Hello,

We run a lithium battery plant and want driverless scissor lift carts to carry coated electrode rolls between our machines. People push trolleys today, and the machines take rolls at different heights and from different sides. We need about 60 carts a year.

A roll weighs up to 500 kg and is normally 600 mm in diameter, at times 500 to 620. No metal may touch it. The platform has to travel from 400 to 1,200 mm above the floor within 20 s, and turn the roll 90 degrees either way within 10 s. On the way back the cart carries an empty core shaft, which you supply: body 89 mm, journals 40 mm in diameter and 50 mm long, 990 mm between their shoulders.

The cart follows magnetic tape in both directions at 0.5 m/s on the level, and climbs 5 degree ramps laden. At a machine it must stand within 10 mm of the tape's line. Our stations have a reflector 860 mm above the floor and charging contacts at 76 mm. One charge must last an 8 hour shift.

Please stay under 1,700 mm long, 720 mm wide when travelling (core shaft aside) and 400 kg empty, because the carts also use our goods lift.

People walk in the same aisles, so the cart must stop for them. If it fails, we must be able to push it aside and lower the load without power. Anyone working under the raised platform needs it blocked, as EN 1570-1 asks. The floors are dry and clean.

The carts will be built to order by a sheet metal and machine shop. It has no dies or moulds for this job, and fitters assemble each cart by hand.

Regards,
Plant logistics

---

**What 500 kg on a small cart means**

At the mass limit the laden cart weighs 900 kg. On a 5 degree ramp, with 2 % rolling resistance, it needs 900 x 9.81 x (0.087 + 0.02) = 0.95 kN of pull. The lift raises the roll, platform, cradle and about half the scissor, which I estimate at 630 kg together.

Raised, the centre of mass is about 1,200 mm up and the rear castors stand 208 mm off the middle, so the cart tips sideways at 208/1,200 = 0.17 g. It may therefore travel only when lowered.

**Cabinet at one end, lift at the other**

Battery, electrics and console stand in a cabinet 293 mm deep. The lift takes the rest of a low deck. A single scissor working between the same arm angles would need arms 1,520 mm long. With the cabinet that already exceeds 1,700 mm. Two stages halve the arms to 760 mm.

The turntable's axis is 570 mm from the cabinet. The core shaft's end swings on a radius of 547 mm, so it passes with about 22 mm to spare if it lies centred. The saddles hold it endwise only by friction and don't centre it, so end stops must be added.

**Keeping the drive tyres on the floor**

One steered drive wheel at an end would put all the pull on one tyre and behave differently in reverse. I use two driven wheels at mid-length, steered by their speeds, with castors at both ends.

Fixed rigidly, those wheels would hang about 22 mm in the air at the foot of a ramp. A spring would press equally hard empty and laden. Instead each wheel shares a swing arm with a front castor. The pivot is 100 mm ahead of the wheel and 370 mm behind the castor, so the tyre takes 370/470 = 79 % of the pivot's load, and grip follows the payload. The arms swing 4.5 degrees each way.

**Drive train**

Each wheel needs 0.95 kN x 0.08 m / 2 = 38 N m. A 400 W servo motor gives 1.27 N m. Through a 30:1 gearbox and a 15:24 chain stage, at 90 % efficiency, that makes 55 N m. The gearbox carries 38 N m of its rated 44, and the chain pulls 55 / 0.0487 = 1.1 kN on a shaft rated for 1.5 kN. At 60 rpm the 160 mm wheel runs at 0.5 m/s.

A motor with its gearbox is 240 mm long and reaches past the cart's middle, so the two lie one behind the other. The far chain has 50 links and the near one 38. The wheel shaft is 42CrMo4, 25 mm in diameter, in two 6205 bearings. The outer one sees about 4.7 kN at rated torque, against a static rating of 7.8 kN.

**Lifting from nearly flat arms**

At 400 mm the arms slope only 5.6 degrees. A cylinder pushing the rollers along their rails would need 2/tan 5.6° = 20 times the load, or 126 kN. Set at a slant between the lower outer and upper inner frames, it moves 1 mm for each 6.8 mm of lift, and needs 630 x 9.81 x 6.8 = 42 kN.

A 60 mm bore gives 51 kN at 180 bar. The stroke is 187 mm, which takes 15 s at 12.5 mm/s. That is 0.53 kW from a 0.8 kW power pack. Its check valve holds the load. Lowered, the arms land on pads on each other's edges and unload the cylinder.

The arms are S355, 70 x 15 mm. I estimate 38 kN at the rear middle pivot. Its 30 mm shaft is sheared in two places, at 38,000 / (2 x 705) = 27 MPa. Lined bushes need no grease near the rolls. Pivots are bored in line after welding, because welded frames don't hold such fits.

**Holding and turning the roll**

Two wedges at 27 degrees form a V under a rubber pad and a polypropylene pad. The roll could climb out only above tan 27° = 0.51 g on the level, or 0.42 g on a 5 degree ramp, and the tyres slide at about 0.2 g. The wedges slide in slotted brackets and are clamped by star knobs, for rolls of 420 to 700 mm. The core shaft lies in two rubber saddles whose tops are 12 mm below a 600 mm roll, so the cart carries either a roll or the shaft.

A crossed roller ring of 210 mm carries the cradle. A self-locking worm motor turns it through 20 and 100 teeth at 12 degrees a second. Rubber buffers stop it at 95 degrees, so the cradle's lead can pass through the bearing without a slip ring.

**Ramp feet, bumpers and people**

At a ramp's foot the floor comes up 57 mm at the nose while the nose itself rises only 16. A lower edge at 25 mm would strike. I raise it to 50 mm, which leaves 9.

Each end has a pressure-sensitive edge and a laser scanner. These drop only the drives. The two stop buttons also drop the main contactor and the supply of the lift's pump and lowering valve. Under power, the lift moves only while a button is held or the cart is docked. Docked, neither edge nor scanner stops it for a hand in the open scissor, so bellows must enclose the scissor, yet open for the blocking pins and the hoses, and a pressure-sensitive strip under the platform's rim must halt the descent; their room at 400 mm has to be worked out. The model below still lacks the bellows, the strip, the safety scanners, the brakes' hand releases, the core shaft's end stops and a closed drip tray, and all of them hold up its release.

**Sixty a year without dies**

Plates, skins, trays and brackets are laser-cut and, where needed, folded. Beams are sawn from stock sections, and pins are turned and ground. Every bend in the sheet metal runs along a straight line, so no piece needs a die of its own. Motors, gearboxes, bearings, cylinder, power pack, battery, sensors and servo drivers are bought, while the controller board is made for this cart.

**Cables and hoses**

Heavy power cables leave the cabinet floor on the near side, control and signal cables on the far side. The platform's cable is clipped along the arms and passes close to their pivots. Two hoses of 6 mm bore join power pack and cylinder: one brings pressure to the lower port, the other drains the upper one and is clipped to an arm.

**Assembly and service**

The chassis is welded and coated, then the drive units go into their forks from below. The lift base is bolted on, and the scissor slides into its rails from the front before an end bar closes them. Platform, cradle, skins, nose and cabinet follow. Two pins stored in the end bar go through the rails ahead of the rollers and block the raised lift.

**Check against the brief**

- Payload: cylinder and middle pivot carry 500 kg by calculation; the stress in the arms and their welds has to be worked out before release, then tested under overload. Backing down a ramp, I estimate that the rear castors carry about 300 kg each. A 300 kg type would leave nothing for a bump, so all four are rated for 400 kg, a third more, and the rear pair is to be tested too.
- Roll sizes: met, 420 to 700 mm. No metal contact: met for 500 to 620 mm with the wedges as drawn. The roll lies on rubber and polypropylene, 13 mm or more from the pad's flush steel screw heads. Other settings can bring it onto them, so they must be sunk deeper.
- Lift: met, 400 to 1,200 mm in 15 s.
- Turn: met, 90 degrees in 7.5 s plus starting and stopping.
- Core shaft: sizes met. The machines will hang full rolls on it. With 500 kg at mid-length and bearings at the journals' tips, the tube bends under 4.9 kN x 1,090 mm / 4 = 1.34 kN m. That is 115 MPa, where 304 steel yields at about 210, and the journals see 20 MPa. Plugs 30 mm long would press on their glue with about 18 MPa, so they reach 80 mm into the tube, which leaves about 3.5 MPa. The shaft is to be load-tested for 500 kg before a roll hangs on it.
- Speed: met, 0.5 m/s.
- Ramps: torque met, grip to be tested. The tyres need a friction of about 0.4. Backing downhill laden, they may brake at only 0.36 m/s², so a floor tag sets 0.2 m/s there, which stops in 0.2²/(2 x 0.36) = 56 mm.
- Tape line within 10 mm: to be tested.
- Reflector and charging contacts: met, at 860 and 76 mm.
- Shift: 2.4 kWh at an average of 250 W gives 9.6 h with a new battery; the average is to be tested. A shift takes 2 kWh, so the battery must be replaced before it fades below 83 %.
- Length: met, 1,500 mm over both edges. Width: met, 647 mm from speaker to release handle.
- Mass: probably met. The pieces add up to about 353 kg, and the bellows, strip, safety scanners, brake releases, end stops and drip tray come on top, so the first cart must be weighed with them.
- Stopping for people: missed with these scanners and an open scissor, and to be tested with the right scanners, bellows and strip. The scanners aren't certified to performance level d, which ISO 3691-4 demands for detecting people. More than 215 mm off the middle, the lift's rear corners stand beyond the bumper, and only the scanner guards them. Both ends need safety scanners of that level, for which room under the deck has to be found.
- Pushing aside: probably met while the battery can release the brakes, missed with a flat one, which must first be fed through the cabinet's charging socket. Rolling on the level takes 900 x 9.81 x 0.02 = 0.18 kN; the geared motors' drag comes on top and has to be measured. To free a cart with a flat battery, both motor brakes need a spring-returned hand release, pulled by cable from the cabinet, which may lengthen the motors. Their room and the cables' way onto the swing arms have to be worked out.
- Lowering without power: met, by a pull handle. Blocking: met, by the two pins. With the roll aboard, each takes 6.2 kN / tan 37° = 8.2 kN and bends at about 260 MPa, where tempered 42CrMo4 yields at about 900.

Oil in a clean plant stays an open risk. 42 kN in so small a space needs it, but the pack's open-ended tray holds no leak. A closed drip tray must be added, and the plant asked whether it allows oil near the rolls. The hoses need regular inspection.

design.py (build123d, millimetres) builds the pieces and their assembly, and ends with product, the parts list, where each made piece names the folder of its shop programs. Its other words: bodies: what moves as one, the first standing still; joins: how the copies of a body hold; joints: a tree, each at 0 in the pose drawn; stops: copies that meet at the end of a range; loops: pins that close a linkage; couples: gears, screws, belts and cables; rolls: how it runs on the floor; cables: drawn only; order: each copy with the way it comes from, and how far; show: about six seconds of the product at work; along: threaded on before the wire is fixed; carries: the load of its use; yearly: how many are made in a year; spec: the ratings, loads, sizes and flows of such a product; turn: leaves its place by turning; drives: what moves each axis; tools: tool points with their payload. Part 1 of 6:

FILE: design.py
"""Tape-guided scissor lift AGV for electrode rolls: 500 kg, platform 400 to 1200 high, cradle turning 90 degrees each way."""

import functools
import math

from build123d import *


# X runs from the drive axle toward the cabinet. "Near" is the side at -y, "far" the side at +y.
SIDES = (-1, 1)
CLEAR = {3: 3.4, 4: 4.5, 5: 5.5, 6: 6.6, 8: 9, 10: 11}  # clearance holes, ISO 273
SINK = 2.24  # countersink over thread diameter, ISO 10642
PITCH = {3: 0.5, 4: 0.7, 5: 0.8, 6: 1, 8: 1.25, 10: 1.5, 16: 2, 20: 1.5}  # M20 is fine
RUN = 0.05  # comes off a shaft that runs in a bush
SLIP = 0.03  # comes off a shaft under a keyed hub
JOURNAL = 0.03  # f7: comes off a scissor pin, whose bores are finished in line after welding
TIGHT = 0.045  # goes on a pin that is pressed into a bored hole
WELD_NUTS = {8: (14, 6.5, 10.5), 10: (17, 8, 12.5)}  # DIN 929: flats, height, hole
LEAD = 0.5  # lead-in chamfer

# Chassis
HALF_W = 300
REAR_X = -650
SKIN_END_X = 360
SKIRT_Z = 25
DECK_Z = 180
DECK_T = 6
UNDER_Z = DECK_Z - DECK_T
SKIN_T = 2
SKIN_R = 30
SKIN_RETURN_Y = 250
SKIN_SCREW_Z = 153
SKIN_SCREWS_REAR = [-612 + 100 * k for k in range(4)]
SKIN_SCREWS_FRONT = [120 + 105 * k for k in range(3)]
ARCH_R = 92
INSIDE_Y = HALF_W - SKIN_T
DECK_X = (REAR_X + 2.5, 575)
DECK_TONGUE = (30, 40)  # carries a scanner: its end beyond the scanner's axis, half width
HAND_HOLE = (-292, -205, 245, 282)
DECK_VENTS = dict(x=-135, y=270, pitch=22, count=3, long=36, wide=8)
FRAME_T = 5  # skin rails and side plates
RAIL_DEPTH = 37
TUBE = (40, 30, 3)  # long tubes: wide, high, wall
TUBE_Y = 185
TUBE_END_X = 270
BEAM = (100, 40, 4)  # castor beam at the rear, sensor beam at the front
BEAM_L = (520, 160)
BEAM_X = (-550, 440)
BEAM_Z = UNDER_Z - BEAM[1]
CASTOR_Y = 208  # rear castors
CASTOR_X = 470  # front castors, on the swing arms
CASTOR_D = 100
CASTOR_TRAIL = 32
CASTOR_HOLES = (60, 80)
CASTOR_PLATE_T = 4
NUT_STRIP = (24, 104, 8)  # inside the beam, for the castor bolts
REAR_PLATE_T = 3
REAR_GUSSET = (5, 12, 40)  # thick, width and height of its lower end
CHARGE = (276, 76, 103, 73)  # charging block: x, z, long, high
CHARGE_SCREWS = 88
CHARGE_PADS = 38
NOSE_X = 655
NOSE_R = 45
NOSE_Z = 50  # the lower edge rises to this, and clears the foot of a 5 degree ramp by 9
NOSE_SLOT = (240, 116, 150)  # half width, lower and upper edge
NOSE_SCREW = (547, 260)
NOSE_BOLT = (403, 38)
BUMPER_L = 540
BUMPER_Z = 74
BUMPER_SCREWS = (-200, 0, 200)
BUMPER_LEAD_Y = 130
LEAD_GROMMET = (12, 6)
CARRIER = (20, 40)
EDGE_DEPTH = 35
EDGE_H = 30
REAR_CARRIER = dict(deep=105, half=150, foot=46, thick=4, high=50)  # sets the middle of the rear edge 35 beyond ears and platform
CARRIER_BOLTS = (356, 26)  # apart, above the edge's middle
CARRIER_WEB = (245, 3)  # half width, thick
WEB_WINDOW = (25, 125, 25, 70)  # from and to, across and along
REAR_EDGE_SCREWS = (-100, 0, 100)
REAR_EDGE_BOW = (165, 252, 45, 30)  # where the rail bends, where it ends, its sweep and radius
BRACKET_T = 6  # sensor brackets under the beams
BRACKET_SCREWS = (26, 60)
GUIDE_Z = 60  # the guide sensor's underside is 37 above the tape, and 7 at the foot of a ramp
GUIDE_SCREWS = 140
READER_AT = (-30, 85)  # the station reader's screws, behind the guide sensor
READER_SCREWS = 24
HUB_BOX_X = -22  # distribution box on a beam
HUB_BOX_SCREWS = 138
LEAD_HOLE = (195, 235)  # in the deck, for the lift's sensors
SCANNER_X = (-685, 605)  # the rear one stands outside the chassis, so that it sees under both ears and past them
SCANNER_LEAD = (27.5, 12)  # behind its axis, below its top
SCANNER_SCREWS = 40

# Drive units: y up from the axle, z outward from the vehicle's middle
# Each swing arm is a bogie for a drive wheel and a front castor, so the tyres keep the floor and their load follows the payload.
WHEEL_D = 160
WHEEL_RIM_D = 140
WHEEL_Z = (245, 295)
AXLE_Z = WHEEL_D / 2
PIVOT = (100, -20)  # ahead of and below the axle; the wheel takes 79 % of its load
SWING_Z = (192, 204)
SWING_ANGLE = 4.5  # the foot or the crest of a 5 degree ramp needs 4.3
SWING_HALF = 52  # half its height at the hub
SWING_TAIL = (45, -36)  # its end behind the gearbox's axis, and its lower edge there
SWING_BEAM = (180, 340, -40, 0)  # from, to, lower and upper edge
NECK = (416, 28, 26)  # rises over the castor's sweep: its front edge, where that begins, its width on top
CASTOR_PAD = (42, 50, 10)  # ahead of the castor's axis, half width, thick
BOSS_D = 40
BOSS_Z = (165, 225)
BOSS_PLAY = 0.5
HANGER = (22, 50, 10)  # radius at the eye, reach ahead at the deck, thick
SHAFT_D = 25
SHAFT_Z = (148, 285)
KEY = (8, 7, 56)  # DIN 6885 A
KEY_Z = 250
KEY_DEPTH = 4
BEARING = (52, 15)  # 6205
BEARING_Z = (153, 197)
HOUSING_D = 66
HOUSING_Z = (146, 216)
HOUSING_LIP_D = 46
HOUSING_FLANGE = (94, 8)
HOUSING_PCD = 80
HOUSING_GROOVE = (55, 2.15)  # DIN 472 52 x 2
SPACER_D = 32
SPACER_BORE = SHAFT_D + 0.3
SPACER_LEAD = 0.3
SEAT_END = BEARING_Z[1] + BEARING[1] + 1
SHAFT_THREAD = (24, 29)  # M10 and its core hole
WHEEL_HUB_Z = 286
WHEEL_WASHER = (36, 5)
LOCK_WASHER = (10.2, 18.1, 2.2)  # DIN 127 B, pressed flat
CHAIN_Z = 222  # its pins clear the guard's lid by 8.5, the connecting link by 4.6
CHAIN_PITCH = 12.7  # ISO 606 08B-1
CHAIN_ROLLER = 8.51
CHAIN_PIN = (4.45, 17, 3.9)  # across, long, and longer at the connecting link, ISO 606
CHAIN_LINKS = (38, 50)  # near, far: the motors lie one behind the other
TEETH = (24, 15)
TOOTH_W = 7.2
SPROCKET_L = 28
SPROCKET_SCREW = 12  # from the teeth's middle
GEARBOX_RATIO = 30
GEARBOX_L = 90
GEARBOX_PCD = 70
GEARBOX_PILOT = 50
GEARBOX_FLANGE_T = 10
TAKE_UP = (-1, 3)  # the gearbox slides this far to set the chain; a spanner reaches its bolts behind the guard
GUARD = (62, 59, 38, 31)  # ahead of the axle, half height at the wheel and at the tail, deep
GUARD_KNEE = 10  # the taper begins this far behind the axle
GUARD_TAIL = 48
GUARD_T = 1.5
GUARD_POST_L = 35
GUARD_POSTS = (68, 48, 15)  # from the axle, from the gearbox, off the middle
GUARD_Z = SWING_Z[1] + GUARD_POST_L
MOTOR_SQUARE = 60  # 400 W servo flange: pilot 50, bolt circle 70, shaft 14
MOTOR_PCD = 70
MOTOR_SHAFT = 14
MOTOR_L = 150

# Power pack
PACK_X = -390
TRAY_Z = 36
TRAY_T = 3
PACK_Z = TRAY_Z + TRAY_T + 65
PACK_BOLTS = 60

# Lift base
BASE_T = 15
BASE_Z = DECK_Z + BASE_T
BASE_HALF_W = 290
REAR_BASE_X = (-680, -570)
FRONT_BASE_X = (35, 178)
BASE_BOLTS = [(x, s * 275) for x in (-625, -590, 100, 135) for s in SIDES]
CHANNEL = (55, 45, 5)  # high, wide, wall
CHANNEL_Y = 240
RAIL_X = (-620, 135)
EAR_X = (-755, -555)
EAR_Y = 260
EAR_TOP = 272
EAR_T = 4
END_BAR = (40, 50, 3)
END_BAR_X = 156
END_BAR_BOLT_Y = 140
END_CAP_T = 2
ENCODER_SCREWS = 62
SERVICE_PIN = dict(d=16, long=65, knob=25, high=20, groove=2.5)  # two block the rollers for work under the platform, EN 1570-1
SERVICE_HOLE = 16.5
SERVICE_AT = (-12, 212)  # through the rails, ahead of the rollers of the raised lift
STOW_Y = 100  # the pins stand in the end bar
LANYARD_Y = 215
LUG_Y = (200, 220)
LUG_W = 60

# Scissor
ARM_L = 760
ARM_W = 70
ARM_T = 15
ARM_TAPER = 110
ARM_END_R = (28, 23)  # at the middle pivot and at the foot or head
REST = (135, 40, 1.8)  # pads on the arms' edges, on which the lowered lift lands: from each end, long, high
ANGLE = 38
FOOT_X = -650
ROLLER_D = 44
FOOT_Z = BASE_Z + CHANNEL[2] + ROLLER_D / 2
INNER_Y = 156
ARM_GAP = 3  # a bush's flange and its play
END_PLAY = 1.5  # a pivot's shoulder stands this proud, for the tolerance of plate and coat
OUTER_Y = INNER_Y + ARM_T + ARM_GAP
OUTSIDE_Y = OUTER_Y + ARM_T
PIN_D = 30
PIN_BUSH_D = 34
BORE_LEAD = {PIN_BUSH_D: 2, PIN_D: 1, 20: 1}  # chamfers on an arm's outer face; the first takes the root of a bush's flange
PIN_THREAD = 20
PIN_THREAD_L = 31
PIN_RUN_OUT = 2.5
PIN_HEAD = (42, 4)
KEYED_HEAD = (42, 8, 36)  # of a cylinder pin, with its flats
KEEPER = (24, 8, 8)
KEEPER_PLAY = 0.4
SHAFT_KEEPER = dict(eye=21, tail=11, screw=45, thick=6, flat=11)  # on a flat at each mid shaft's far end
EYE_BUSH_L = 40
AXLE_D = 20
AXLE_BUSH_D = 23
AXLE_L = 454
AXLE_WAY = AXLE_BUSH_D + 1  # in ear and platform, for the reamer and the axle
AXLE_SHIM = (AXLE_D, 28, 2)  # DIN 988; picked from 0 to 4 thick, so that the welded lugs may stand 4 too wide or 3 too close
AXLE_GROOVE = (19, 1.3)  # DIN 471 20 x 1.2
AXLE_GROOVE_Y = LUG_Y[1] + AXLE_SHIM[2] + 0.3
SPACER_TUBE = (25, 2)
SPACER_PLAY = END_PLAY
MID_TUBE = (48, 3)
END_TUBE = (34, 3)
FOOT_BEAM = (70, 50, 5)
FOOT_BEAM_U = 714
HEAD_BEAM = (60, 60, 6)
HEAD_BEAM_U = 110
FOOT_EYE = (652, 0)  # the cylinder's pins, along and across their arms from the rear middle pivot
HEAD_EYE = (170, 54)
EYE_LUG_Y = (25, 40)
CYLINDER = dict(bore=60, tube=70, rod=35, closed=502, stroke=190, head=425)
PORTS = (75, 385)
INNER_CLIPS = (130, 630)  # along the arms, for cable and hose
OUTER_CLIPS = (240, 500)
P_CLIP = {8: 12.5, 12: 13.5}  # from its screw to the bundle
CLIP_BAND = (2.3, 1.8)  # loop with its lining, both legs
LIMIT_LEAD = 8  # the upper limit switch sees the roller axle this much before it is abreast; set by screwing it in or out
LOW_LIMIT = (40, 220, 5)  # the lower one looks up at the track: x, y, and its gap when the lift has landed
LIMIT_BRACKET = (36, 3, 19)  # wide, thick, its top below the switch's face

# Platform and turntable
PLATFORM_X = (-755, 140)
PLATFORM_W = 520
PLATFORM_H = 60
PLATFORM_T = 3
HEAD_DEPTH = PLATFORM_T + CHANNEL[0] - CHANNEL[2] - ROLLER_D / 2 - 1
LIFT = (400, 1200)
TRACK_X = (-80, 130)
RIB = (40, 20, 2)
RIB_X = -230
GUSSET = (5, 39)  # thickness and spacing at each head lug
TURN_X = -358
TURN_RANGE = 90
TURN_PLATE = (280, 490, 10)
TURN_PLATE_END = (140, 120)  # width at its ends, and where the taper begins
PAD = (135, 23)
PAD_BORE = 70
PAD_PILOT = (80, 4)  # in the bearing plate
SLEW = dict(bore=90, outer=210, width=25, race=147.5, inner_pcd=112, outer_pcd=187, screws=12, counterbore=8.6)
MODULE = 2.5
GEAR_TEETH = (100, 20)
GEAR_T = 15
GEAR_HUB = 3  # lifts the cradle 3.5 clear of the pinion
GEAR_BORE = 166
GEAR_RECESS = 3  # centres the gear on the outer ring
BACKLASH = 0.15
PINION_Y = MODULE * sum(GEAR_TEETH) / 2
PINION_BORE = 12
PINION_HUB = (26, 8)
PINION_KEY = (4, 1.8)  # DIN 6885
FLAG = (20, 33, 5)
FLAG_R = 150
TURN_STOP = (39, 30, 8, 40)  # the flag meets its buffer at 95 degrees: y, wide, thick, height of the buffer
TURN_BUFFER = (20, 15, 18)  # across, high, stud
WORM_FEET = [(s * 41, PINION_Y + y) for s in SIDES for y in (-27, -11)]
WORM_DOWELS = [(s * 41, PINION_Y) for s in SIDES]
DOWEL = (5, 12)
INDEX_Y = -FLAG_R - 32
INDEX_T = 3
INDEX_FEET = [(s * 14, INDEX_Y - 24) for s in SIDES]
TURN_BOX = (-122, -40)
TURN_CABLE_HOLE = (-112, 215)
TURN_GROMMET = (25, 20)
WIRE_ANCHOR = 48  # below the platform's top

# Cradle, about its axis
CRADLE = (715, 570, 68)
CRADLE_T = 3
CENTRE_PLATE = (240, 550, 10)
CRADLE_SLOT = (210, 24)
HANGING_HOLE = (-272, -14)  # in the front flange
HANGING_D = 6
WEDGE_L = 250
WEDGE_ANGLE = 27
WEDGE_APEX = 146
WEDGE_HALF_W = 240
WEDGE_T = 3
WEDGE_PLAY = 0.5  # each side; the knobs draw the brackets in
CHEEK_T = 4
WEDGE_RIBS = (75, 210)  # down the slope
WEDGE_BACKS = (-355, 293)
KNOBS = (25, 100)
KNOB_Z = 32
SIDE_BRACKET = (155, 355, 48, 4)  # from, to, high, thick
BRACKET_SLOT = 172
ROLL_D = 600  # the rated roll; the wedges set for 420 to 700
WHITE_PAD = dict(thick=10, wide=460, tip=245, knee=105, end=-60, angle=40, radius=300, corner=20)
WHITE_PAD_SCREWS = [(s, y * 180) for s in (175, 250) for y in SIDES]  # down the slope
BUFFER = (83, 245, 400, 15)  # from and to down the slope, wide, thick
ROLL_SENSOR_S = 125
WEDGE_PLUG_Z = 48  # in the front wedge's back
WEDGE_PLUG = dict(hole=20, head=24, tall=1.6, deep=8.7, wall=1.2, barb=0.4)
WEDGE_HANGING_HOLE = (-30, 37)
CORE_X = -31
CORE_Z = 56
CORE_TUBE = (89, 2, 940)
CORE_END = dict(plug=80, collar=25, journal=40, stub=50)
CORE_PLUG_D = CORE_TUBE[0] - 2 * CORE_TUBE[1] - 0.4  # bonded in
SADDLE = (96, 20, 50)  # long, thick, width of its V; 12 below the rated roll
SADDLE_Y = 218
M6_WASHER_T = 1.6

# Cabinet
CAB_X = (212, 505)
CAB_TOP = 1215
CAB_T = 1.2
CAB_BEND = 1.5
CAB_R = 35
SEAM_X = 447
CREASE_X = 297
SLOPE = 34
FASCIA_Z = 1030
DOOR_Z = (186, 1027)
DOOR_GAP = 0.6
FLOOR_T = 2
FLOOR_BOLTS = [(x, s * y) for x, y in ((228, 75), (228, 225), (395, 283), (430, 283)) for s in SIDES]
GROMMET_AT = (310, 264)
GROMMET = (50, 40)
BAR = 20  # the panel bars' section
BAR_PLAY = 0.3  # at each end; the screws draw the thin walls in
BAR_THREAD = (13, 16)  # M5 and its core hole
BAR_X = 269
BAR_Z = (308, 1033)
PANEL_X = BAR_X + BAR / 2
PANEL_HALF_W = 210
PANEL_T = 5
PANEL_SCREW_Y = 190
SPEAKER = (355, 988, 115, 96)
SPEAKER_FACE = (5, 66)  # width of its frame, and its round grille
SPEAKER_SCREWS = (96, 76)
PANEL_HOLE = 22.3  # IEC 60947-5-1
STOP_AT = (255, 220)
LAMP_AT = (250, 160)
ISOLATOR_AT = (320, 700)
ANTENNA_AT = (320, 960)
RELEASE_AT = (358, 850)  # the handle that lowers the lift without power
DOCK_AT = (250, 860)  # the dock switch looks sideways at a station's reflector
INLET_AT = (250, 470)  # the socket for a charger's lead
INLET = dict(bush=30, head=44, deep=40, poles=14)
SCREEN = (204, 268, 129)  # down the slope, across, place of its middle
SCREEN_CUT = (190, 258)
BUTTON_S = (48, 110, 172)
BUTTON_Y = 170
SELECTOR_Y = 228
LOCK_AT = (-187, 645)
LOCK_SCREW = 100
STRIKER_Y = -225
STRIKER_L = 360
JAMB = (30, 25, 1105)  # legs and top
HINGE_D = 12
HINGE_Z = (320, 890)
BATTERY = (150, 460, 250)
BATTERY_X = 365
BATTERY_STOP = (5, 300, 10)  # bars before and behind it
BATTERY_PLAY = 1
STRAP = (30, 2, 34)  # wide, thick, foot
STRAP_X = 400  # well away from the poles
STRAP_PAD = (80, 6, 4, 150)  # long, thick, squeezed, off the middle
STRAP_BOLT_Y = 252

# Electrical plate, as (y, z)
DRIVERS = [(-145, 590), (-25, 590)]
DRIVER_SCREWS = 156
CONTACTORS = [(85, 610), (165, 610)]
CONTACTOR_SCREWS = 84
FUSE_AT = (130, 500)
DRIVE_FUSES_AT = (24, 468)
DRIVE_FUSE_SCREWS = 72
CONTROL_FUSE_AT = (135, 688)
CONTROL_FUSE_SCREWS = 54
BUSBAR_AT = (-85, 470)
BUSBAR_SCREWS = 116
DIN_Z = 775
DIN_L = 380
DIN_SCREWS = 350
DIN_MODULES = dict(converter=(-140, 40, 125, 114), travel=(-105, 23, 100, 110), relay=(-80, 23, 100, 110), terminals=(30, 150, 56, 46), radio=(145, 32, 100, 76))  # y, wide, high, deep
BOARD = (160, 100, 1.6)
BOARD_R = 3
BOARD_AT = (0, 935)
BOARD_HOLES = [(x, s * y) for x, y in ((-75, 45), (0, 29), (75, 45)) for s in SIDES]
STANDOFF = (4.2, 12)
BOARD_PLUGS = dict(supply=(-58, -40, 2), relay=(-30, -40, 5), field=(22, -40, 16), zones=(62, -22, 7), bus=(-56, 40, 3), screen=(-37, 40, 4), radio=(-16, 40, 4), lamps=(7, 40, 6), buttons=(46, 40, 9))  # x, y, poles

# Bought units
HUB_BOX_PORTS = [17 * k for k in range(-3, 4)]
SENSOR_L = (36, 52)  # M18 barrel, and with its plug
EDGE_RAIL_T = 10
CLAMP_S = 60
LAMP = dict(d=54, knuckle=48, base=170, lens=32, spigot=46)
LOCK_T = 5
LOCK_CAM = 62
STUD_Z = 40
POLE = (24, 14)
BOOT_GRIP = 0.8  # a boot is moulded this much under its pole


def sin(degrees):
    return math.sin(math.radians(degrees))


def cos(degrees):
    return math.cos(math.radians(degrees))


def tan(degrees):
    return math.tan(math.radians(degrees))


def arm_angle(height):
    """The arms' slope with the platform's top at this height."""
    return math.degrees(math.asin((height - HEAD_DEPTH - FOOT_Z) / (2 * ARM_L)))


def cylinder_length(angle):
    return (Vector(*HEAD_EYE).rotate(Axis.Z, angle) - Vector(*FOOT_EYE).rotate(Axis.Z, -angle)).length


def chain_centres(links):
    """Distance between the sprockets at which the chain closes on a whole number of links."""
    centres = CHAIN_PITCH * (links - sum(TEETH) / 2) / 2
    for _ in range(5):
        lean = math.asin((SPROCKET_R[0] - SPROCKET_R[1]) / centres)
        centres = CHAIN_PITCH * (links - sum(TEETH) / 2 - (TEETH[0] - TEETH[1]) * lean / math.pi) / (2 * math.cos(lean))
    return centres


SPAN = ARM_L * cos(ANGLE)
STAGE = ARM_L * sin(ANGLE)
ROLLER_X = FOOT_X + SPAN
MID_Z = FOOT_Z + STAGE
HEAD_Z = MID_Z + STAGE
PLATFORM_Z = HEAD_Z + HEAD_DEPTH
LIMIT_X = FOOT_X + ARM_L * cos(arm_angle(LIFT[1])) - LIMIT_LEAD
LOW_LIMIT_Z = LIFT[0] - PLATFORM_T - CHANNEL[0] - LOW_LIMIT[2]
TURN_Z = PLATFORM_Z + TURN_PLATE[2]
SLEW_Z = TURN_Z + PAD[1]
GEAR_Z = SLEW_Z + SLEW["width"] - GEAR_RECESS
CENTRE_PLATE_Z = GEAR_Z + GEAR_T + GEAR_HUB
CRADLE_Z = CENTRE_PLATE_Z + CENTRE_PLATE[2] + CRADLE_T
SPROCKET_R = [CHAIN_PITCH / 2 / sin(180 / teeth) for teeth in TEETH]
MOTOR_X = [chain_centres(links) for links in CHAIN_LINKS]
PIVOT_Z = AXLE_Z + PIVOT[1]
BOGIE_Y = sum(SWING_Z) / 2
NOSE_RISE = (NOSE_Z - SKIRT_Z) / (NOSE_X - NOSE_R - SKIN_END_X)

CUT = Mode.SUBTRACT
UP = (Align.CENTER, Align.CENTER, Align.MIN)


def disc(d, z0, z1, mode=Mode.ADD):
    """A round feature along Z."""
    with Locations((0, 0, z0)):
        Cylinder(d / 2, z1 - z0, align=UP, mode=mode)


def block(x0, x1, y0, y1, z0, z1, mode=Mode.ADD):
    with Locations((x0, y0, z0)):
        Box(x1 - x0, y1 - y0, z1 - z0, align=Align.MIN, mode=mode)


def hexagon(flats, z0, z1, mode=Mode.ADD):
    with BuildSketch(Plane.XY.offset(z0)) as section:
        RegularPolygon(flats / 2, 6, major_radius=False)
    extrude(section.sketch, amount=z1 - z0, mode=mode)


def pane(x0, x1, y0, y1, r=0, mode=Mode.ADD):
    """A rectangle in a sketch, between its edges, with round corners if r is given."""
    with Locations(((x0 + x1) / 2, (y0 + y1) / 2)):
        if r:
            RectangleRounded(abs(x1 - x0), abs(y1 - y0), r, mode=mode)
        else:
            Rectangle(abs(x1 - x0), abs(y1 - y0), mode=mode)


def rounds(d, points, mode=CUT):
    """Circles in a sketch; holes unless another mode is given."""
    with Locations(*points):
        Circle(d / 2, mode=mode)


def pair(spacing, x=0, y=0, upright=False):
    return [(x, y + s * spacing / 2) if upright else (x + s * spacing / 2, y) for s in SIDES]


def corners(long, wide, x=0, y=0):
    return [(x + s * long / 2, y + t * wide / 2) for s in SIDES for t in SIDES]


def circle(pcd, count, start=0, x=0):
    return [(x + pcd / 2 * cos(start + 360 * k / count), pcd / 2 * sin(start + 360 * k / count)) for k in range(count)]


def facing(x, y, z, way, x_dir=None):
    """A place whose Z points that way."""
    return Location(Plane((x, y, z), x_dir or ((0, 1, 0) if way[0] else (1, 0, 0)), way))


def half_section(*points):
    """The (radius, z) outline of a turned piece."""
    return Face(Wire.make_polygon([(r, 0, z) for r, z in points]))


def bent(plane, thick, radius, *points):
    """The section of a folded sheet that lies to the left of the points, with that inside radius at each corner."""
    path = [Vector(*p) for p in points]
    left = [Vector(0, 0, 1).cross((b - a).normalized()) for a, b in zip(path, path[1:])]
    mitres = [left[0], *((a + b) / (1 + a.dot(b)) for a, b in zip(left, left[1:])), left[-1]]
    other = [p + m * thick for p, m in zip(path, mitres)]
    section = Face(Wire.make_polygon(path + other[::-1]))
    for k in range(1, len(path) - 1):
        outer, inner = (path[k], other[k]) if left[k - 1].cross(left[k]).Z > 0 else (other[k], path[k])
        for corner, r in ((inner, radius), (outer, radius + thick)):
            section = section.fillet_2d(r, [section.vertices().sort_by_distance(corner)[0]])
    return section.moved(plane.location)


def box_section(wide, high, wall):
    """Cold-formed hollow section, EN 10219."""
    RectangleRounded(wide, high, 2 * wall)
    RectangleRounded(wide - 2 * wall, high - 2 * wall, wall, mode=CUT)


def tube(d, wall, length):
    with BuildPart() as part:
        with BuildSketch():
            Circle(d / 2)
            Circle(d / 2 - wall, mode=CUT)
        extrude(amount=length)
    return part.part


def sleeve(bore, d, length, lead=LEAD):
    """A turned ring with its edges broken."""
    with BuildPart() as part:
        disc(d, 0, length)
        disc(bore, 0, length, CUT)
        chamfer(part.edges().filter_by(GeomType.CIRCLE), lead)
    return part.part


def folded_tray(long, wide, high, thick, radius):
    """A lid folded down on four sides, its top on z = 0; the long flanges cover the ends of the short ones."""
    x, y, bend = long / 2, wide / 2, radius + thick
    relief = bend + thick
    with BuildPart() as tray:
        extrude(bent(Plane.YZ, thick, radius, (y, -high), (y, 0), (-y, 0), (-y, -high)), amount=x - bend, both=True)
        extrude(bent(Plane.XZ, thick, radius, (x, -high), (x, 0), (-x, 0), (-x, -high)), amount=y - bend, both=True)
        for s in SIDES:
            block(-x, x, *sorted((s * y, s * (y - thick))), -high, -relief)
            block(*sorted((s * x, s * (x - thick))), thick + 0.5 - y, y - thick - 0.5, -high, -relief)
    return tray.part


# ---------------------------------------------------------------- Chassis

def make_deck():
    stop = PIVOT[0] + ((UNDER_Z - PIVOT_Z) * cos(SWING_ANGLE) - (BEAM_Z + CASTOR_PAD[2] - PIVOT_Z)) / sin(SWING_ANGLE)
    with BuildPart() as deck:
        with BuildSketch() as flat:
            pane(*DECK_X, 0.5 - INSIDE_Y, INSIDE_Y - 0.5)
            fillet(flat.vertices().group_by(Axis.X)[0], SKIN_R - SKIN_T)
            pane(REAR_X, REAR_X + REAR_PLATE_T, 1 - SKIN_RETURN_Y, SKIN_RETURN_Y - 1, mode=CUT)
            for s, root, x in zip(SIDES, DECK_X, SCANNER_X):
                pane(root - s * 20, x + s * DECK_TONGUE[0], -DECK_TONGUE[1], DECK_TONGUE[1], 8)
            pane(-490, 125, -140, 140, 20, CUT)  # the well under the scissor
            pane(-490, -290, -160, 160, 20, CUT)  # the power pack goes in here
            pane(248, 385, -160, 160, 20, CUT)  # saves weight under the cabinet
            pane(497, 555, -110, 110, 20, CUT)  # and under the nose
            for s in SIDES:
                pane(*HAND_HOLE[:2], s * HAND_HOLE[2], s * HAND_HOLE[3], 8, CUT)
                pane(stop, 535, s * 130, s * 256, 6, CUT)  # a castor pad rises into it and stops on its rear edge
            with Locations(*pair(2 * DECK_VENTS["y"], DECK_VENTS["x"], upright=True)), GridLocations(DECK_VENTS["pitch"], 0, DECK_VENTS["count"], 1):
                SlotOverall(DECK_VENTS["long"], DECK_VENTS["wide"], rotation=90, mode=CUT)
            rounds(GROMMET[0] + 6, pair(2 * GROMMET_AT[1], GROMMET_AT[0], upright=True))
            rounds(30, [LEAD_HOLE])
            rounds(WELD_NUTS[8][2], BASE_BOLTS)
            rounds(6, FLOOR_BOLTS + pair(2 * STRAP_BOLT_Y, STRAP_X, upright=True))
            rounds(5, pair(2 * NOSE_SCREW[1], NOSE_SCREW[0], upright=True))
        extrude(amount=DECK_T)
        with Locations(*[(x, s * SCANNER_SCREWS / 2, DECK_T) for x in SCANNER_X for s in SIDES]):
            CounterSinkHole(CLEAR[4] / 2, 4 * SINK / 2, counter_sink_angle=90)
    return deck.part


def make_long_tube():
    with BuildPart() as part:
        with BuildSketch():
            box_section(*TUBE)
        extrude(amount=TUBE_END_X - BEAM_X[0] - BEAM[0] / 2)
    return part.part


def cross_beam(length, castors=()):
    with BuildPart() as beam:
        with BuildSketch(Plane.XZ):
            box_section(*BEAM)
        extrude(amount=length / 2, both=True)
        with BuildSketch(Plane.XY.offset(-BEAM[1] / 2)):  # in the lower wall
            rounds(4, pair(2 * BRACKET_SCREWS[1], BRACKET_SCREWS[0], upright=True) + pair(HUB_BOX_SCREWS, HUB_BOX_X, upright=True), Mode.ADD)
            for y in castors:
                rounds(CLEAR[8], corners(*CASTOR_HOLES, y=y), Mode.ADD)
        extrude(amount=BEAM[2], mode=CUT)
    return beam.part


def make_castor_beam():
    return cross_beam(BEAM_L[0], (-CASTOR_Y, CASTOR_Y))


def make_sensor_beam():
    return cross_beam(BEAM_L[1])


def make_nut_strip():
    with BuildPart() as strip:
        with BuildSketch():
            RectangleRounded(*NUT_STRIP[:2], 3)
            rounds(8, pair(CASTOR_HOLES[1], upright=True))
        extrude(amount=NUT_STRIP[2])
    return strip.part


def make_pivot_hanger():
    """Two make a fork round a swing arm's boss."""
    (r, ahead, thick), top = HANGER, UNDER_Z - PIVOT_Z
    with BuildPart() as hanger:
        with BuildSketch():
            Polygon((-r, 0), (r, 0), (ahead, top), (-r, top), align=None)
            Circle(r)
            Circle(AXLE_D / 2, mode=CUT)
        extrude(amount=thick)
    return hanger.part


def make_pack_tray():
    y, high = TUBE_Y - TUBE[0] / 2, UNDER_Z - TRAY_Z - 8
    with BuildPart() as tray:
        extrude(bent(Plane.YZ, TRAY_T, 4, (-y, high), (-y, 0), (y, 0), (y, high)), amount=50, both=True)
        with Locations(*pair(PACK_BOLTS)):
            disc(CLEAR[10], 0, TRAY_T, CUT)
    return tray.part


REAR_LEADS = [(BUMPER_LEAD_Y, BUMPER_Z), (0, UNDER_Z - SCANNER_LEAD[1])]  # safety edge, scanner


def make_rear_plate():
    with BuildPart() as plate:
        with BuildSketch():
            pane(1 - SKIN_RETURN_Y, SKIN_RETURN_Y - 1, SKIRT_Z, DECK_Z, 2)
            pane(-DECK_TONGUE[1] - 0.5, DECK_TONGUE[1] + 0.5, UNDER_Z, DECK_Z, mode=CUT)
            rounds(WELD_NUTS[8][2], pair(CARRIER_BOLTS[0], y=BUMPER_Z + CARRIER_BOLTS[1]))
            rounds(LEAD_GROMMET[0], REAR_LEADS)
        extrude(amount=REAR_PLATE_T)
    return plate.part


def make_rear_gusset():
    """Behind a leg of the rear carrier; takes a bump into the castor beam and the deck."""
    (thick, toe, low), plate, beam = REAR_GUSSET, REAR_X + REAR_PLATE_T, BEAM_X[0] - BEAM[0] / 2
    with BuildPart() as gusset:
        with BuildSketch():
            Polygon((plate, low), (plate + toe, low), (beam, BEAM_Z), (beam, UNDER_Z), (plate, UNDER_Z), align=None)
        extrude(amount=thick / 2, both=True)
    return gusset.part


def make_skin_rail():
    with BuildPart() as rail:
        with BuildSketch():
            pane(REAR_X + SKIN_R, -ARCH_R - 8, UNDER_Z - RAIL_DEPTH, UNDER_Z)
            rounds(5, [(x, SKIN_SCREW_Z) for x in SKIN_SCREWS_REAR])
        extrude(amount=FRAME_T)
    return rail.part


def make_side_plate():
    """Welded to the deck along its inner face only, since the skin lies on the outer one."""
    start, end, low = CHARGE[0] - 54, NOSE_BOLT[0] + 17, SKIRT_Z + 1
    with BuildPart() as plate:
        with BuildSketch():
            pane(ARCH_R + 8, end, UNDER_Z - RAIL_DEPTH, UNDER_Z)
            Polygon((start, low), (SKIN_END_X, low), (end, low + (end - SKIN_END_X) * NOSE_RISE), (end, UNDER_Z - RAIL_DEPTH), (start, UNDER_Z - RAIL_DEPTH), align=None)
            pane(CHARGE[0] - 32, CHARGE[0] + 32, CHARGE[1] - 20, CHARGE[1] + 20, 5, CUT)
            pane(SKIN_END_X - 15, end - 20, 60, 120, 8, CUT)
            rounds(5, [(x, SKIN_SCREW_Z) for x in SKIN_SCREWS_FRONT] + pair(CHARGE_SCREWS, *CHARGE[:2]) + [NOSE_BOLT])
        extrude(amount=FRAME_T)
    return plate.part


def side_skin(window):
    with BuildPart() as skin:
        section = bent(Plane.XY.offset(SKIRT_Z), SKIN_T, SKIN_R - SKIN_T, (REAR_X, -SKIN_RETURN_Y), (REAR_X, -HALF_W), (SKIN_END_X, -HALF_W))
        extrude(section, amount=DECK_Z - 0.5 - SKIRT_Z, dir=(0, 0, 1))
        with BuildSketch(Plane.XZ.offset(INSIDE_Y)):
            rounds(2 * ARCH_R, [(0, AXLE_Z)], Mode.ADD)
            pane(-ARCH_R, ARCH_R, 0, AXLE_Z)
            rounds(CLEAR[5], [(x, SKIN_SCREW_Z) for x in SKIN_SCREWS_REAR + SKIN_SCREWS_FRONT], Mode.ADD)
            if window:
                with Locations(CHARGE[:2]):
                    RectangleRounded(CHARGE[2] + 2, CHARGE[3] + 2, 2)
        extrude(amount=SKIN_T, mode=CUT)
    return skin.part


def make_near_skin():
    return side_skin(window=True)


def make_far_skin():
    with BuildPart() as skin:
        add(side_skin(window=False))
        mirror(about=Plane.XZ, mode=Mode.REPLACE)
    return skin.part


def make_nose_wall():
    start = SKIN_END_X + 1
    with BuildPart() as wall:
        section = bent(Plane.XY.offset(SKIRT_Z), SKIN_T, NOSE_R - SKIN_T, (start, -HALF_W), (NOSE_X, -HALF_W), (NOSE_X, HALF_W), (start, HALF_W))
        extrude(section, amount=DECK_Z - SKIRT_Z, dir=(0, 0, 1))
        block(start, SEAM_X, -HALF_W, HALF_W, DECK_Z - 0.5, DECK_Z, CUT)  # passes under the cabinet
        with BuildSketch(Plane.XZ):
            Polygon((SKIN_END_X, SKIRT_Z), (NOSE_X, SKIRT_Z), (NOSE_X, NOSE_Z), (NOSE_X - NOSE_R, NOSE_Z), align=None)
        extrude(amount=HALF_W, both=True, mode=CUT)
        with BuildSketch(Plane.YZ.offset(NOSE_X)):
            pane(-NOSE_SLOT[0], *NOSE_SLOT, 5)
            rounds(CLEAR[6], [(y, BUMPER_Z) for y in BUMPER_SCREWS], Mode.ADD)
            rounds(LEAD_GROMMET[0], [(BUMPER_LEAD_Y, BUMPER_Z)], Mode.ADD)
        extrude(amount=-SKIN_T, mode=CUT)
        with BuildSketch(Plane.XZ):
            rounds(CLEAR[5], [NOSE_BOLT], Mode.ADD)
        extrude(amount=HALF_W, both=True, mode=CUT)
    return wall.part


def make_nose_top():
    with BuildPart() as top:
        with BuildSketch() as flat:
            pane(SEAM_X + 1, NOSE_X, -HALF_W, HALF_W)
            fillet(flat.vertices().group_by(Axis.X)[-1], NOSE_R)
            rounds(CLEAR[5], pair(2 * NOSE_SCREW[1], NOSE_SCREW[0], upright=True))
        extrude(amount=SKIN_T)
    return top.part


def make_bumper_carrier():
    with BuildPart() as carrier:
        with BuildSketch():
            Rectangle(BUMPER_L, CARRIER[1])
            rounds(CLEAR[6], [(y, 0) for y in BUMPER_SCREWS])
            rounds(LEAD_GROMMET[0] + 4, [(BUMPER_LEAD_Y, 0)])
        extrude(amount=CARRIER[0])
    return carrier.part


def make_rear_carrier():
    """A hat that stands on the rear plate."""
    deep, half, foot, thick, high = REAR_CARRIER.values()
    right, low = [(half, deep - thick), (half, 0), (half + foot, 0)], CARRIER_WEB[1] - EDGE_H / 2
    with BuildPart() as carrier:
        extrude(bent(Plane.XZ.offset(-low), thick, 4, *[(-x, z) for x, z in right[::-1]], *right), amount=high, dir=(0, 1, 0))
        with BuildSketch():
            rounds(CLEAR[8], pair(CARRIER_BOLTS[0], y=CARRIER_BOLTS[1]), Mode.ADD)
            rounds(CLEAR[6], [(y, 0) for y in REAR_EDGE_SCREWS], Mode.ADD)
            rounds(LEAD_GROMMET[0], [(BUMPER_LEAD_Y, 0)], Mode.ADD)
        extrude(amount=deep, mode=CUT)
    return carrier.part


def make_carrier_web():
    """Welded under the hat; it backs the rail along its bow."""
    (half, thick), (knee, _, angle, radius), deep = CARRIER_WEB, REAR_EDGE_BOW, REAR_CARRIER["deep"]
    right = [(half, 0), (half, deep - (half - knee) * tan(angle)), (knee, deep)]
    with BuildPart() as web:
        with BuildSketch() as flat:
            Polygon(*right, *[(-x, y) for x, y in right[::-1]], align=None)
            fillet(flat.vertices().group_by(Axis.Y)[-1], radius)
            for s in SIDES:
                pane(s * WEB_WINDOW[0], s * WEB_WINDOW[1], *WEB_WINDOW[2:], 15, CUT)
        extrude(amount=thick)
    return web.part


def make_sensor_bracket():
    face = BEAM[0] / 2
    with BuildPart() as bracket:
        extrude(bent(Plane.XZ, BRACKET_T, 8, (face, GUIDE_Z - 20), (face, BEAM_Z), (10, BEAM_Z)), amount=GUIDE_SCREWS / 2 + 12, both=True)
        with Locations(*pair(2 * BRACKET_SCREWS[1], BRACKET_SCREWS[0], upright=True)):
            disc(CLEAR[4], BEAM_Z - BRACKET_T, BEAM_Z, CUT)
        with BuildSketch(Plane.YZ.offset(face)):
            rounds(4, pair(GUIDE_SCREWS, y=GUIDE_Z) + pair(READER_SCREWS, *READER_AT), Mode.ADD)
            rounds(14, [(0, GUIDE_Z)], Mode.ADD)
        extrude(amount=-BRACKET_T, mode=CUT)
    return bracket.part


# ---------------------------------------------------------------- Drive unit

def gearbox_slots(k):
    return circle(GEARBOX_PCD, 4, 45, -MOTOR_X[k] - sum(TAKE_UP) / 2)


def guard_posts(k):
    """From the axle toward the gearbox."""
    first, second, off = GUARD_POSTS
    return [(first, off), (round(MOTOR_X[k]) - second, -off)]


def swing_blank(k):
    """The near (0) or far (1) arm, X ahead. It closes the chain guard's back, and its tail's upper corner stops on the long tube."""
    end, low = -MOTOR_X[k] - SWING_TAIL[0], SWING_TAIL[1]
    stop = PIVOT[1] + (UNDER_Z - TUBE[1] - PIVOT_Z - (PIVOT[0] - end) * sin(SWING_ANGLE)) / cos(SWING_ANGLE)
    (start, knee, under, over), (front, chin, wide), top = SWING_BEAM, NECK, BEAM_Z + CASTOR_PAD[2] - AXLE_Z
    with BuildPart() as arm:
        with BuildSketch():
            Polygon((end, low), (-GUARD_KNEE, -SWING_HALF), (PIVOT[0], -SWING_HALF), (start, under), (front - chin + under, under), (front, chin), (front, top), (front - wide, top),
                    (knee, over), (start, over), (GUARD[0], SWING_HALF), (-GUARD_KNEE, SWING_HALF), (end, stop), align=None)
            rounds(HOUSING_D + 0.4, [(0, 0)])
            rounds(6, circle(HOUSING_PCD, 4, 45))
            rounds(5, [(-x, y) for x, y in guard_posts(k)])
            with Locations((-MOTOR_X[k] - sum(TAKE_UP) / 2, 0)):
                SlotCenterToCenter(TAKE_UP[1] - TAKE_UP[0], GEARBOX_PILOT + 0.4, mode=CUT)
            rounds(BOSS_D + 0.4, [PIVOT])
        extrude(amount=SWING_Z[1] - SWING_Z[0])
    return arm.part


def swing_arm(k):
    with BuildPart() as arm:
        add(swing_blank(k))
        with BuildSketch():
            with Locations(*gearbox_slots(k)):
                SlotCenterToCenter(TAKE_UP[1] - TAKE_UP[0], CLEAR[5])
        extrude(amount=SWING_Z[1] - SWING_Z[0], mode=CUT)
    return arm.part


def make_swing_arm():
    return swing_arm(0)


def make_long_swing_arm():
    return swing_arm(1)


def make_castor_pad():
    """About the castor's axis; it forks over the arm's neck."""
    (ahead, half, thick), (front, _, wide) = CASTOR_PAD, NECK
    back, slot = front - wide - CASTOR_X, (SWING_Z[1] - SWING_Z[0]) / 2 + 0.2
    side = [(back, -slot - 14), (-ahead, -half), (ahead, -half)]
    with BuildPart() as pad:
        with BuildSketch():
            Polygon(*side, *[(x, -y) for x, y in side[::-1]], align=None)
            pane(back, back + wide, -slot, slot, mode=CUT)
            rounds(8, corners(*CASTOR_HOLES))
        extrude(amount=thick)
    return pad.part


def chain_guard(k):
    """X from the axle toward the gearbox. A lid folded down on six sides; it tapers to clear the floor as the arm swings."""
    ahead, high, low, deep = GUARD
    bend = 2 + GUARD_T
    half = [(bend - ahead, bend - high), (GUARD_KNEE, bend - high), (round(MOTOR_X[k]) + GUARD_TAIL - bend, bend - low)]
    rim = [Vector(x, y) for x, y in half + [(x, -y) for x, y in half[::-1]]]
    with BuildPart() as guard:
        with BuildSketch():
            Polygon(*rim, align=None)
            Circle(32, mode=CUT)  # round the sprocket's hub
            rounds(CLEAR[5], guard_posts(k))
        extrude(amount=GUARD_T)
        for a, b in zip(rim, rim[1:] + rim[:1]):
            along = (b - a).normalized()
            section = Plane(a + along * 2 * GUARD_T, along.cross(Vector(0, 0, 1)), -along)
            extrude(bent(section, GUARD_T, 2, (bend, GUARD_T - deep), (bend, GUARD_T), (-GUARD_T, GUARD_T)), amount=(b - a).length - 4 * GUARD_T, dir=along)
    return guard.part


def make_chain_guard():
    return chain_guard(0)


def make_long_chain_guard():
    return chain_guard(1)


def make_pivot_boss():
    return sleeve(AXLE_BUSH_D, BOSS_D, BOSS_Z[1] - BOSS_Z[0] - 2 * BOSS_PLAY)


def make_hub_housing():
    flange_d, flange_t = HOUSING_FLANGE
    with BuildPart() as housing:
        disc(HOUSING_D, *HOUSING_Z)
        disc(BEARING[0], HOUSING_Z[0], BEARING_Z[1] + BEARING[1], CUT)
        disc(HOUSING_LIP_D, *HOUSING_Z, CUT)
        ends = housing.edges().filter_by(GeomType.CIRCLE).group_by(Axis.Z)
        chamfer(ends[0] + ends[-1], LEAD)
        disc(flange_d, SWING_Z[0] - flange_t, SWING_Z[0])
        disc(BEARING[0], SWING_Z[0] - flange_t, SWING_Z[0], CUT)
        disc(HOUSING_GROOVE[0], BEARING_Z[0] - HOUSING_GROOVE[1], BEARING_Z[0], CUT)
        with Locations(*circle(HOUSING_PCD, 4, 45)):
            disc(CLEAR[6], SWING_Z[0] - flange_t, SWING_Z[0], CUT)
    return housing.part


def make_wheel_shaft():
    with BuildPart() as shaft:
        disc(SPACER_D, SHAFT_Z[0], BEARING_Z[0])
        disc(SHAFT_D, BEARING_Z[0], SEAT_END)  # bearing seats, k5
        disc(SHAFT_D - SLIP, SEAT_END, SHAFT_Z[1])
        ends = shaft.edges().filter_by(GeomType.CIRCLE).group_by(Axis.Z)
        chamfer(ends[0] + ends[-1], 2 * LEAD)
        disc(10, SHAFT_Z[1] - SHAFT_THREAD[0], SHAFT_Z[1], CUT)  # M10
        disc(10 - PITCH[10], SHAFT_Z[1] - SHAFT_THREAD[1], SHAFT_Z[1], CUT)
        with BuildSketch(Plane.YZ.offset(SHAFT_D / 2 - KEY_DEPTH)):
            with Locations((0, KEY_Z)):
                SlotOverall(KEY[2], KEY[0], rotation=90)
        extrude(amount=KEY[1], mode=CUT)
    return shaft.part


def make_bearing_spacer():
    return sleeve(SPACER_BORE, SPACER_D, BEARING_Z[1] - BEARING_Z[0] - BEARING[1], SPACER_LEAD)


def make_sprocket_spacer():
    return sleeve(SPACER_BORE, SPACER_D, CHAIN_Z - TOOTH_W / 2 - BEARING_Z[1] - BEARING[1], SPACER_LEAD)


def make_wheel_washer():
    return tube(WHEEL_WASHER[0], (WHEEL_WASHER[0] - CLEAR[10]) / 2, WHEEL_WASHER[1])


# ---------------------------------------------------------------- Lift base

def base_plate(x0, x1, strip):
    """Two feet joined by a cross strip."""
    with BuildPart() as plate:
        with BuildSketch():
            for s in SIDES:
                pane(x0, x1, s * (CHANNEL_Y - CHANNEL[1] - 10), s * BASE_HALF_W, 5)
            pane(*strip, -CHANNEL_Y, CHANNEL_Y)
            rounds(CLEAR[8], [(x, y) for x, y in BASE_BOLTS if x0 < x < x1])
        extrude(amount=BASE_T)
    return plate.part


def make_rear_base_plate():
    return base_plate(*REAR_BASE_X, (RAIL_X[0], REAR_BASE_X[1]))


def make_front_base_plate():
    with BuildPart() as plate:
        add(base_plate(*FRONT_BASE_X, (RAIL_X[1], FRONT_BASE_X[1])))
        with Locations(*pair(2 * END_BAR_BOLT_Y, END_BAR_X, upright=True)):
            disc(8, 0, BASE_T, CUT)  # M8 for the end bar
    return plate.part


def channel(length):
    """Along X, the back on z = 0, the flanges rising."""
    high, wide, wall = CHANNEL
    with BuildPart() as part:
        with BuildSketch(Plane.YZ):
            pane(-high / 2, high / 2, 0, wide)
            pane(wall - high / 2, high / 2 - wall, wall, wide, mode=CUT)
        extrude(amount=length)
    return part.part


def make_near_rail():
    with BuildPart() as rail:
        add(channel(RAIL_X[1] - RAIL_X[0]))
        with Locations(facing(SERVICE_AT[0] - RAIL_X[0], 0, CHANNEL_Y - SERVICE_AT[1], (0, 1, 0))):
            disc(SERVICE_HOLE, -CHANNEL[0] / 2, CHANNEL[0] / 2, CUT)
    return rail.part


def make_far_rail():
    with BuildPart() as rail:
        add(make_near_rail())
        with Locations((LIMIT_X - RAIL_X[0], 0)):
            disc(18, 0, CHANNEL[2], CUT)  # M18 x 1 for the upper limit switch
    return rail.part


def make_limit_bracket():
    """On the far rail's back."""
    wide, thick, below = LIMIT_BRACKET
    back, top = CHANNEL_Y + thick, LOW_LIMIT_Z - below
    with BuildPart() as bracket:
        extrude(bent(Plane.YZ, thick, 3, (back, BASE_Z + CHANNEL[0] / 2), (back, top), (LOW_LIMIT[1] - 15, top)), amount=wide / 2, both=True)
        with Locations((0, LOW_LIMIT[1])):
            disc(18.5, top - thick, top, CUT)
    return bracket.part


def make_service_pin():
    """Its tip on z = 0; the lanyard lies in the knob's groove."""
    d, long, knob, high, groove = SERVICE_PIN.values()
    with BuildPart() as pin:
        disc(d, 0, long)
        disc(knob, long, long + high)
        ends = pin.edges().filter_by(GeomType.CIRCLE).group_by(Axis.Z)
        chamfer(ends[0] + ends[-1], 2 * LEAD)
        with BuildSketch(Plane.XY.offset(long + high / 2)):
            Circle(knob)
            Circle(knob / 2 - groove, mode=CUT)
        extrude(amount=groove, mode=CUT)
    return pin.part

def make_pivot_lug():
    foot = BASE_Z - FOOT_Z
    with BuildPart() as lug:
        with BuildSketch():
            Polygon((-LUG_W / 2, foot), (LUG_W / 2, foot), (ROLLER_D / 2, 0), (-ROLLER_D / 2, 0), align=None)
            Circle(ROLLER_D / 2)
            Circle(AXLE_BUSH_D / 2, mode=CUT)
        extrude(amount=LUG_Y[1] - LUG_Y[0])
    return lug.part


def make_near_ear():
    x0, x1 = EAR_X
    nose, flange = 30, CHANNEL_Y - CHANNEL[1] + 2
    with BuildPart() as ear:
        extrude(bent(Plane.YZ.offset(x0), EAR_T, 5, (-flange, EAR_TOP), (-EAR_Y, EAR_TOP), (-EAR_Y, BASE_Z)), amount=x1 - x0, dir=(1, 0, 0))
        with BuildSketch(Plane.XZ.offset(EAR_Y)):
            pane(x0, x0 + nose, BASE_Z, EAR_TOP)
            pane(x0, x0 + 2 * nose + 5, BASE_Z + 2 * nose, EAR_TOP)
            rounds(2 * nose, [(x0 + nose, BASE_Z + nose)])
            rounds(AXLE_WAY, [(FOOT_X, FOOT_Z)], Mode.ADD)  # the foot axle goes in here
        extrude(amount=flange - EAR_Y, mode=CUT)
    return ear.part


def make_far_ear():
    with BuildPart() as ear:
        add(make_near_ear())
        mirror(about=Plane.XZ, mode=Mode.REPLACE)
    return ear.part


def make_end_bar():
    with BuildPart() as bar:
        with BuildSketch(Plane.XZ):
            box_section(*END_BAR)
        extrude(amount=CHANNEL_Y - END_CAP_T, both=True)
        with Locations(*pair(2 * END_BAR_BOLT_Y, upright=True)):
            disc(CLEAR[8], -END_BAR[1] / 2, 0, CUT)
            disc(15, 0, END_BAR[1] / 2, CUT)  # the bolt's head passes and bears on the lower wall
        with Locations(*pair(ENCODER_SCREWS, upright=True)):
            disc(3, 0, END_BAR[1] / 2, CUT)  # M3 for the height encoder
        with Locations(*pair(2 * STOW_Y, upright=True)):
            disc(SERVICE_HOLE, 0, END_BAR[1] / 2, CUT)
        with Locations(*pair(2 * LANYARD_Y, upright=True)):
            disc(4, 0, END_BAR[1] / 2, CUT)  # M4 for a pin's lanyard
    return bar.part


def make_end_cap():
    with BuildPart() as cap:
        with BuildSketch():
            RectangleRounded(*END_BAR[:2], 2 * END_BAR[2])
        extrude(amount=END_CAP_T)
    return cap.part


# ---------------------------------------------------------------- Scissor

def arm_blank(bore, clips, keeper=False):
    """From the middle pivot along X; bore: at the middle and centre pivots; clips: where it is tapped M5; keeper: tapped M8 for a shaft keeper."""
    big, small = ARM_END_R
    upper = [(0, big), (ARM_TAPER, ARM_W / 2), (ARM_L - ARM_TAPER, ARM_W / 2), (ARM_L, small)]
    with BuildPart() as part:
        with BuildSketch():
            Polygon(*[(x, -y) for x, y in upper], *upper[::-1], align=None)
            Circle(big)
            rounds(2 * small, [(ARM_L, 0)], Mode.ADD)
            with Locations(*pair(ARM_L - 2 * REST[0], ARM_L / 2)):
                Rectangle(REST[1], ARM_W + 2 * REST[2])
            rounds(bore, [(0, 0), (ARM_L / 2, 0)])
            rounds(AXLE_D, [(ARM_L, 0)])
            rounds(5, [(u, 0) for u in clips])
            if keeper:
                rounds(8, [(SHAFT_KEEPER["screw"], 0)])
        extrude(amount=ARM_T)
    return part.part


def arm(bore, clips, keeper=False):
    with BuildPart() as part:
        add(arm_blank(bore, clips, keeper))
        for u, d in ((0, bore), (ARM_L / 2, bore), (ARM_L, AXLE_D)):
            with Locations((u, 0, ARM_T)):
                CounterSinkHole(d / 2, d / 2 + BORE_LEAD[d], counter_sink_angle=90)
    return part.part


def make_inner_arm():
    return arm(PIN_BUSH_D, INNER_CLIPS)


def make_outer_arm():
    return arm(PIN_D, OUTER_CLIPS, keeper=True)


def make_mid_tube():
    return tube(*MID_TUBE, 2 * INNER_Y)


def make_inner_end_tube():
    return tube(*END_TUBE, 2 * INNER_Y)


def make_outer_end_tube():
    return tube(*END_TUBE, 2 * OUTER_Y)


def make_foot_beam():
    with BuildPart() as beam:
        with BuildSketch():
            box_section(*FOOT_BEAM)
        extrude(amount=2 * OUTER_Y)
    return beam.part


def make_head_beam():
    with BuildPart() as beam:
        with BuildSketch():
            box_section(*HEAD_BEAM)
        extrude(amount=2 * INNER_Y)
    return beam.part


def make_foot_lug():
    beam, r = FOOT_BEAM_U - FOOT_EYE[0], 32
    with BuildPart() as lug:
        with BuildSketch():
            Circle(r)
            pane(0, beam, -r, r)
            with Locations((beam, 0)):
                RectangleRounded(*FOOT_BEAM[:2], 2 * FOOT_BEAM[2], mode=CUT)  # forks over the beam
            Circle(PIN_D / 2, mode=CUT)
        extrude(amount=EYE_LUG_Y[1] - EYE_LUG_Y[0])
    return lug.part


def make_head_lug():
    x, y, half, r = HEAD_BEAM_U - HEAD_EYE[0], -HEAD_EYE[1], HEAD_BEAM[0] / 2, 26
    with BuildPart() as lug:
        with BuildSketch():
            Polygon((x - 18, y - 18), (x + half + 12, y - 18), (r * cos(-35), r * sin(-35)), (r * cos(115), r * sin(115)), (x - 18, y + half + 12), align=None)
            Circle(r)
            with Locations((x, y)):
                RectangleRounded(*HEAD_BEAM[:2], 2 * HEAD_BEAM[2], mode=CUT)  # sits on two faces of the beam
            Circle(PIN_D / 2, mode=CUT)
        extrude(amount=EYE_LUG_Y[1] - EYE_LUG_Y[0])
    return lug.part


def make_pin_keeper():
    """Lies against a flat of a cylinder pin's head, so that the pin turns only in its bush."""
    with BuildPart() as keeper:
        with BuildSketch():
            Rectangle(*KEEPER[:2], align=(Align.CENTER, Align.MAX))
        extrude(amount=KEEPER[2])
    return keeper.part


def make_shaft_keeper():
    """Screwed to an outer arm, so that the mid shaft turns only in its bushes."""
    eye, tail, screw, thick, flat = SHAFT_KEEPER.values()
    with BuildPart() as keeper:
        with BuildSketch():
            taper = math.degrees(math.asin((eye - tail) / screw))
            upper = [(x + r * sin(taper), r * cos(taper)) for x, r in ((screw, tail), (0, eye))]
            Polygon(*upper, *[(x, -y) for x, y in upper[::-1]], align=None)
            Circle(eye)
            rounds(2 * tail, [(screw, 0)], Mode.ADD)
            Circle((PIN_D + KEEPER_PLAY) / 2, mode=CUT)
            pane(-PIN_D / 2, PIN_D / 2, flat + KEEPER_PLAY / 2, PIN_D / 2 + 1)
            rounds(CLEAR[8], [(screw, 0)])
        extrude(amount=thick)
    return keeper.part


def threaded_end(d, z):
    """The (radius, z) corners from a pin's shoulder over its M20 x 1.5 thread to the axis."""
    r, end = PIN_THREAD / 2, z + PIN_THREAD_L
    return [(d / 2, z - 1), (d / 2 - 1, z), (r, z), (r, end - 1.5), (r - 1.5, end), (0, end)]


SHOULDER = {"Mid shaft": OUTSIDE_Y + END_PLAY / 2, "Centre pin": OUTSIDE_Y - INNER_Y + END_PLAY, "Cylinder pin": 2 * EYE_LUG_Y[1] - 0.2}
KEEPER_SHOULDER = SHOULDER["Mid shaft"] + SHAFT_KEEPER["thick"]  # at a mid shaft's far end
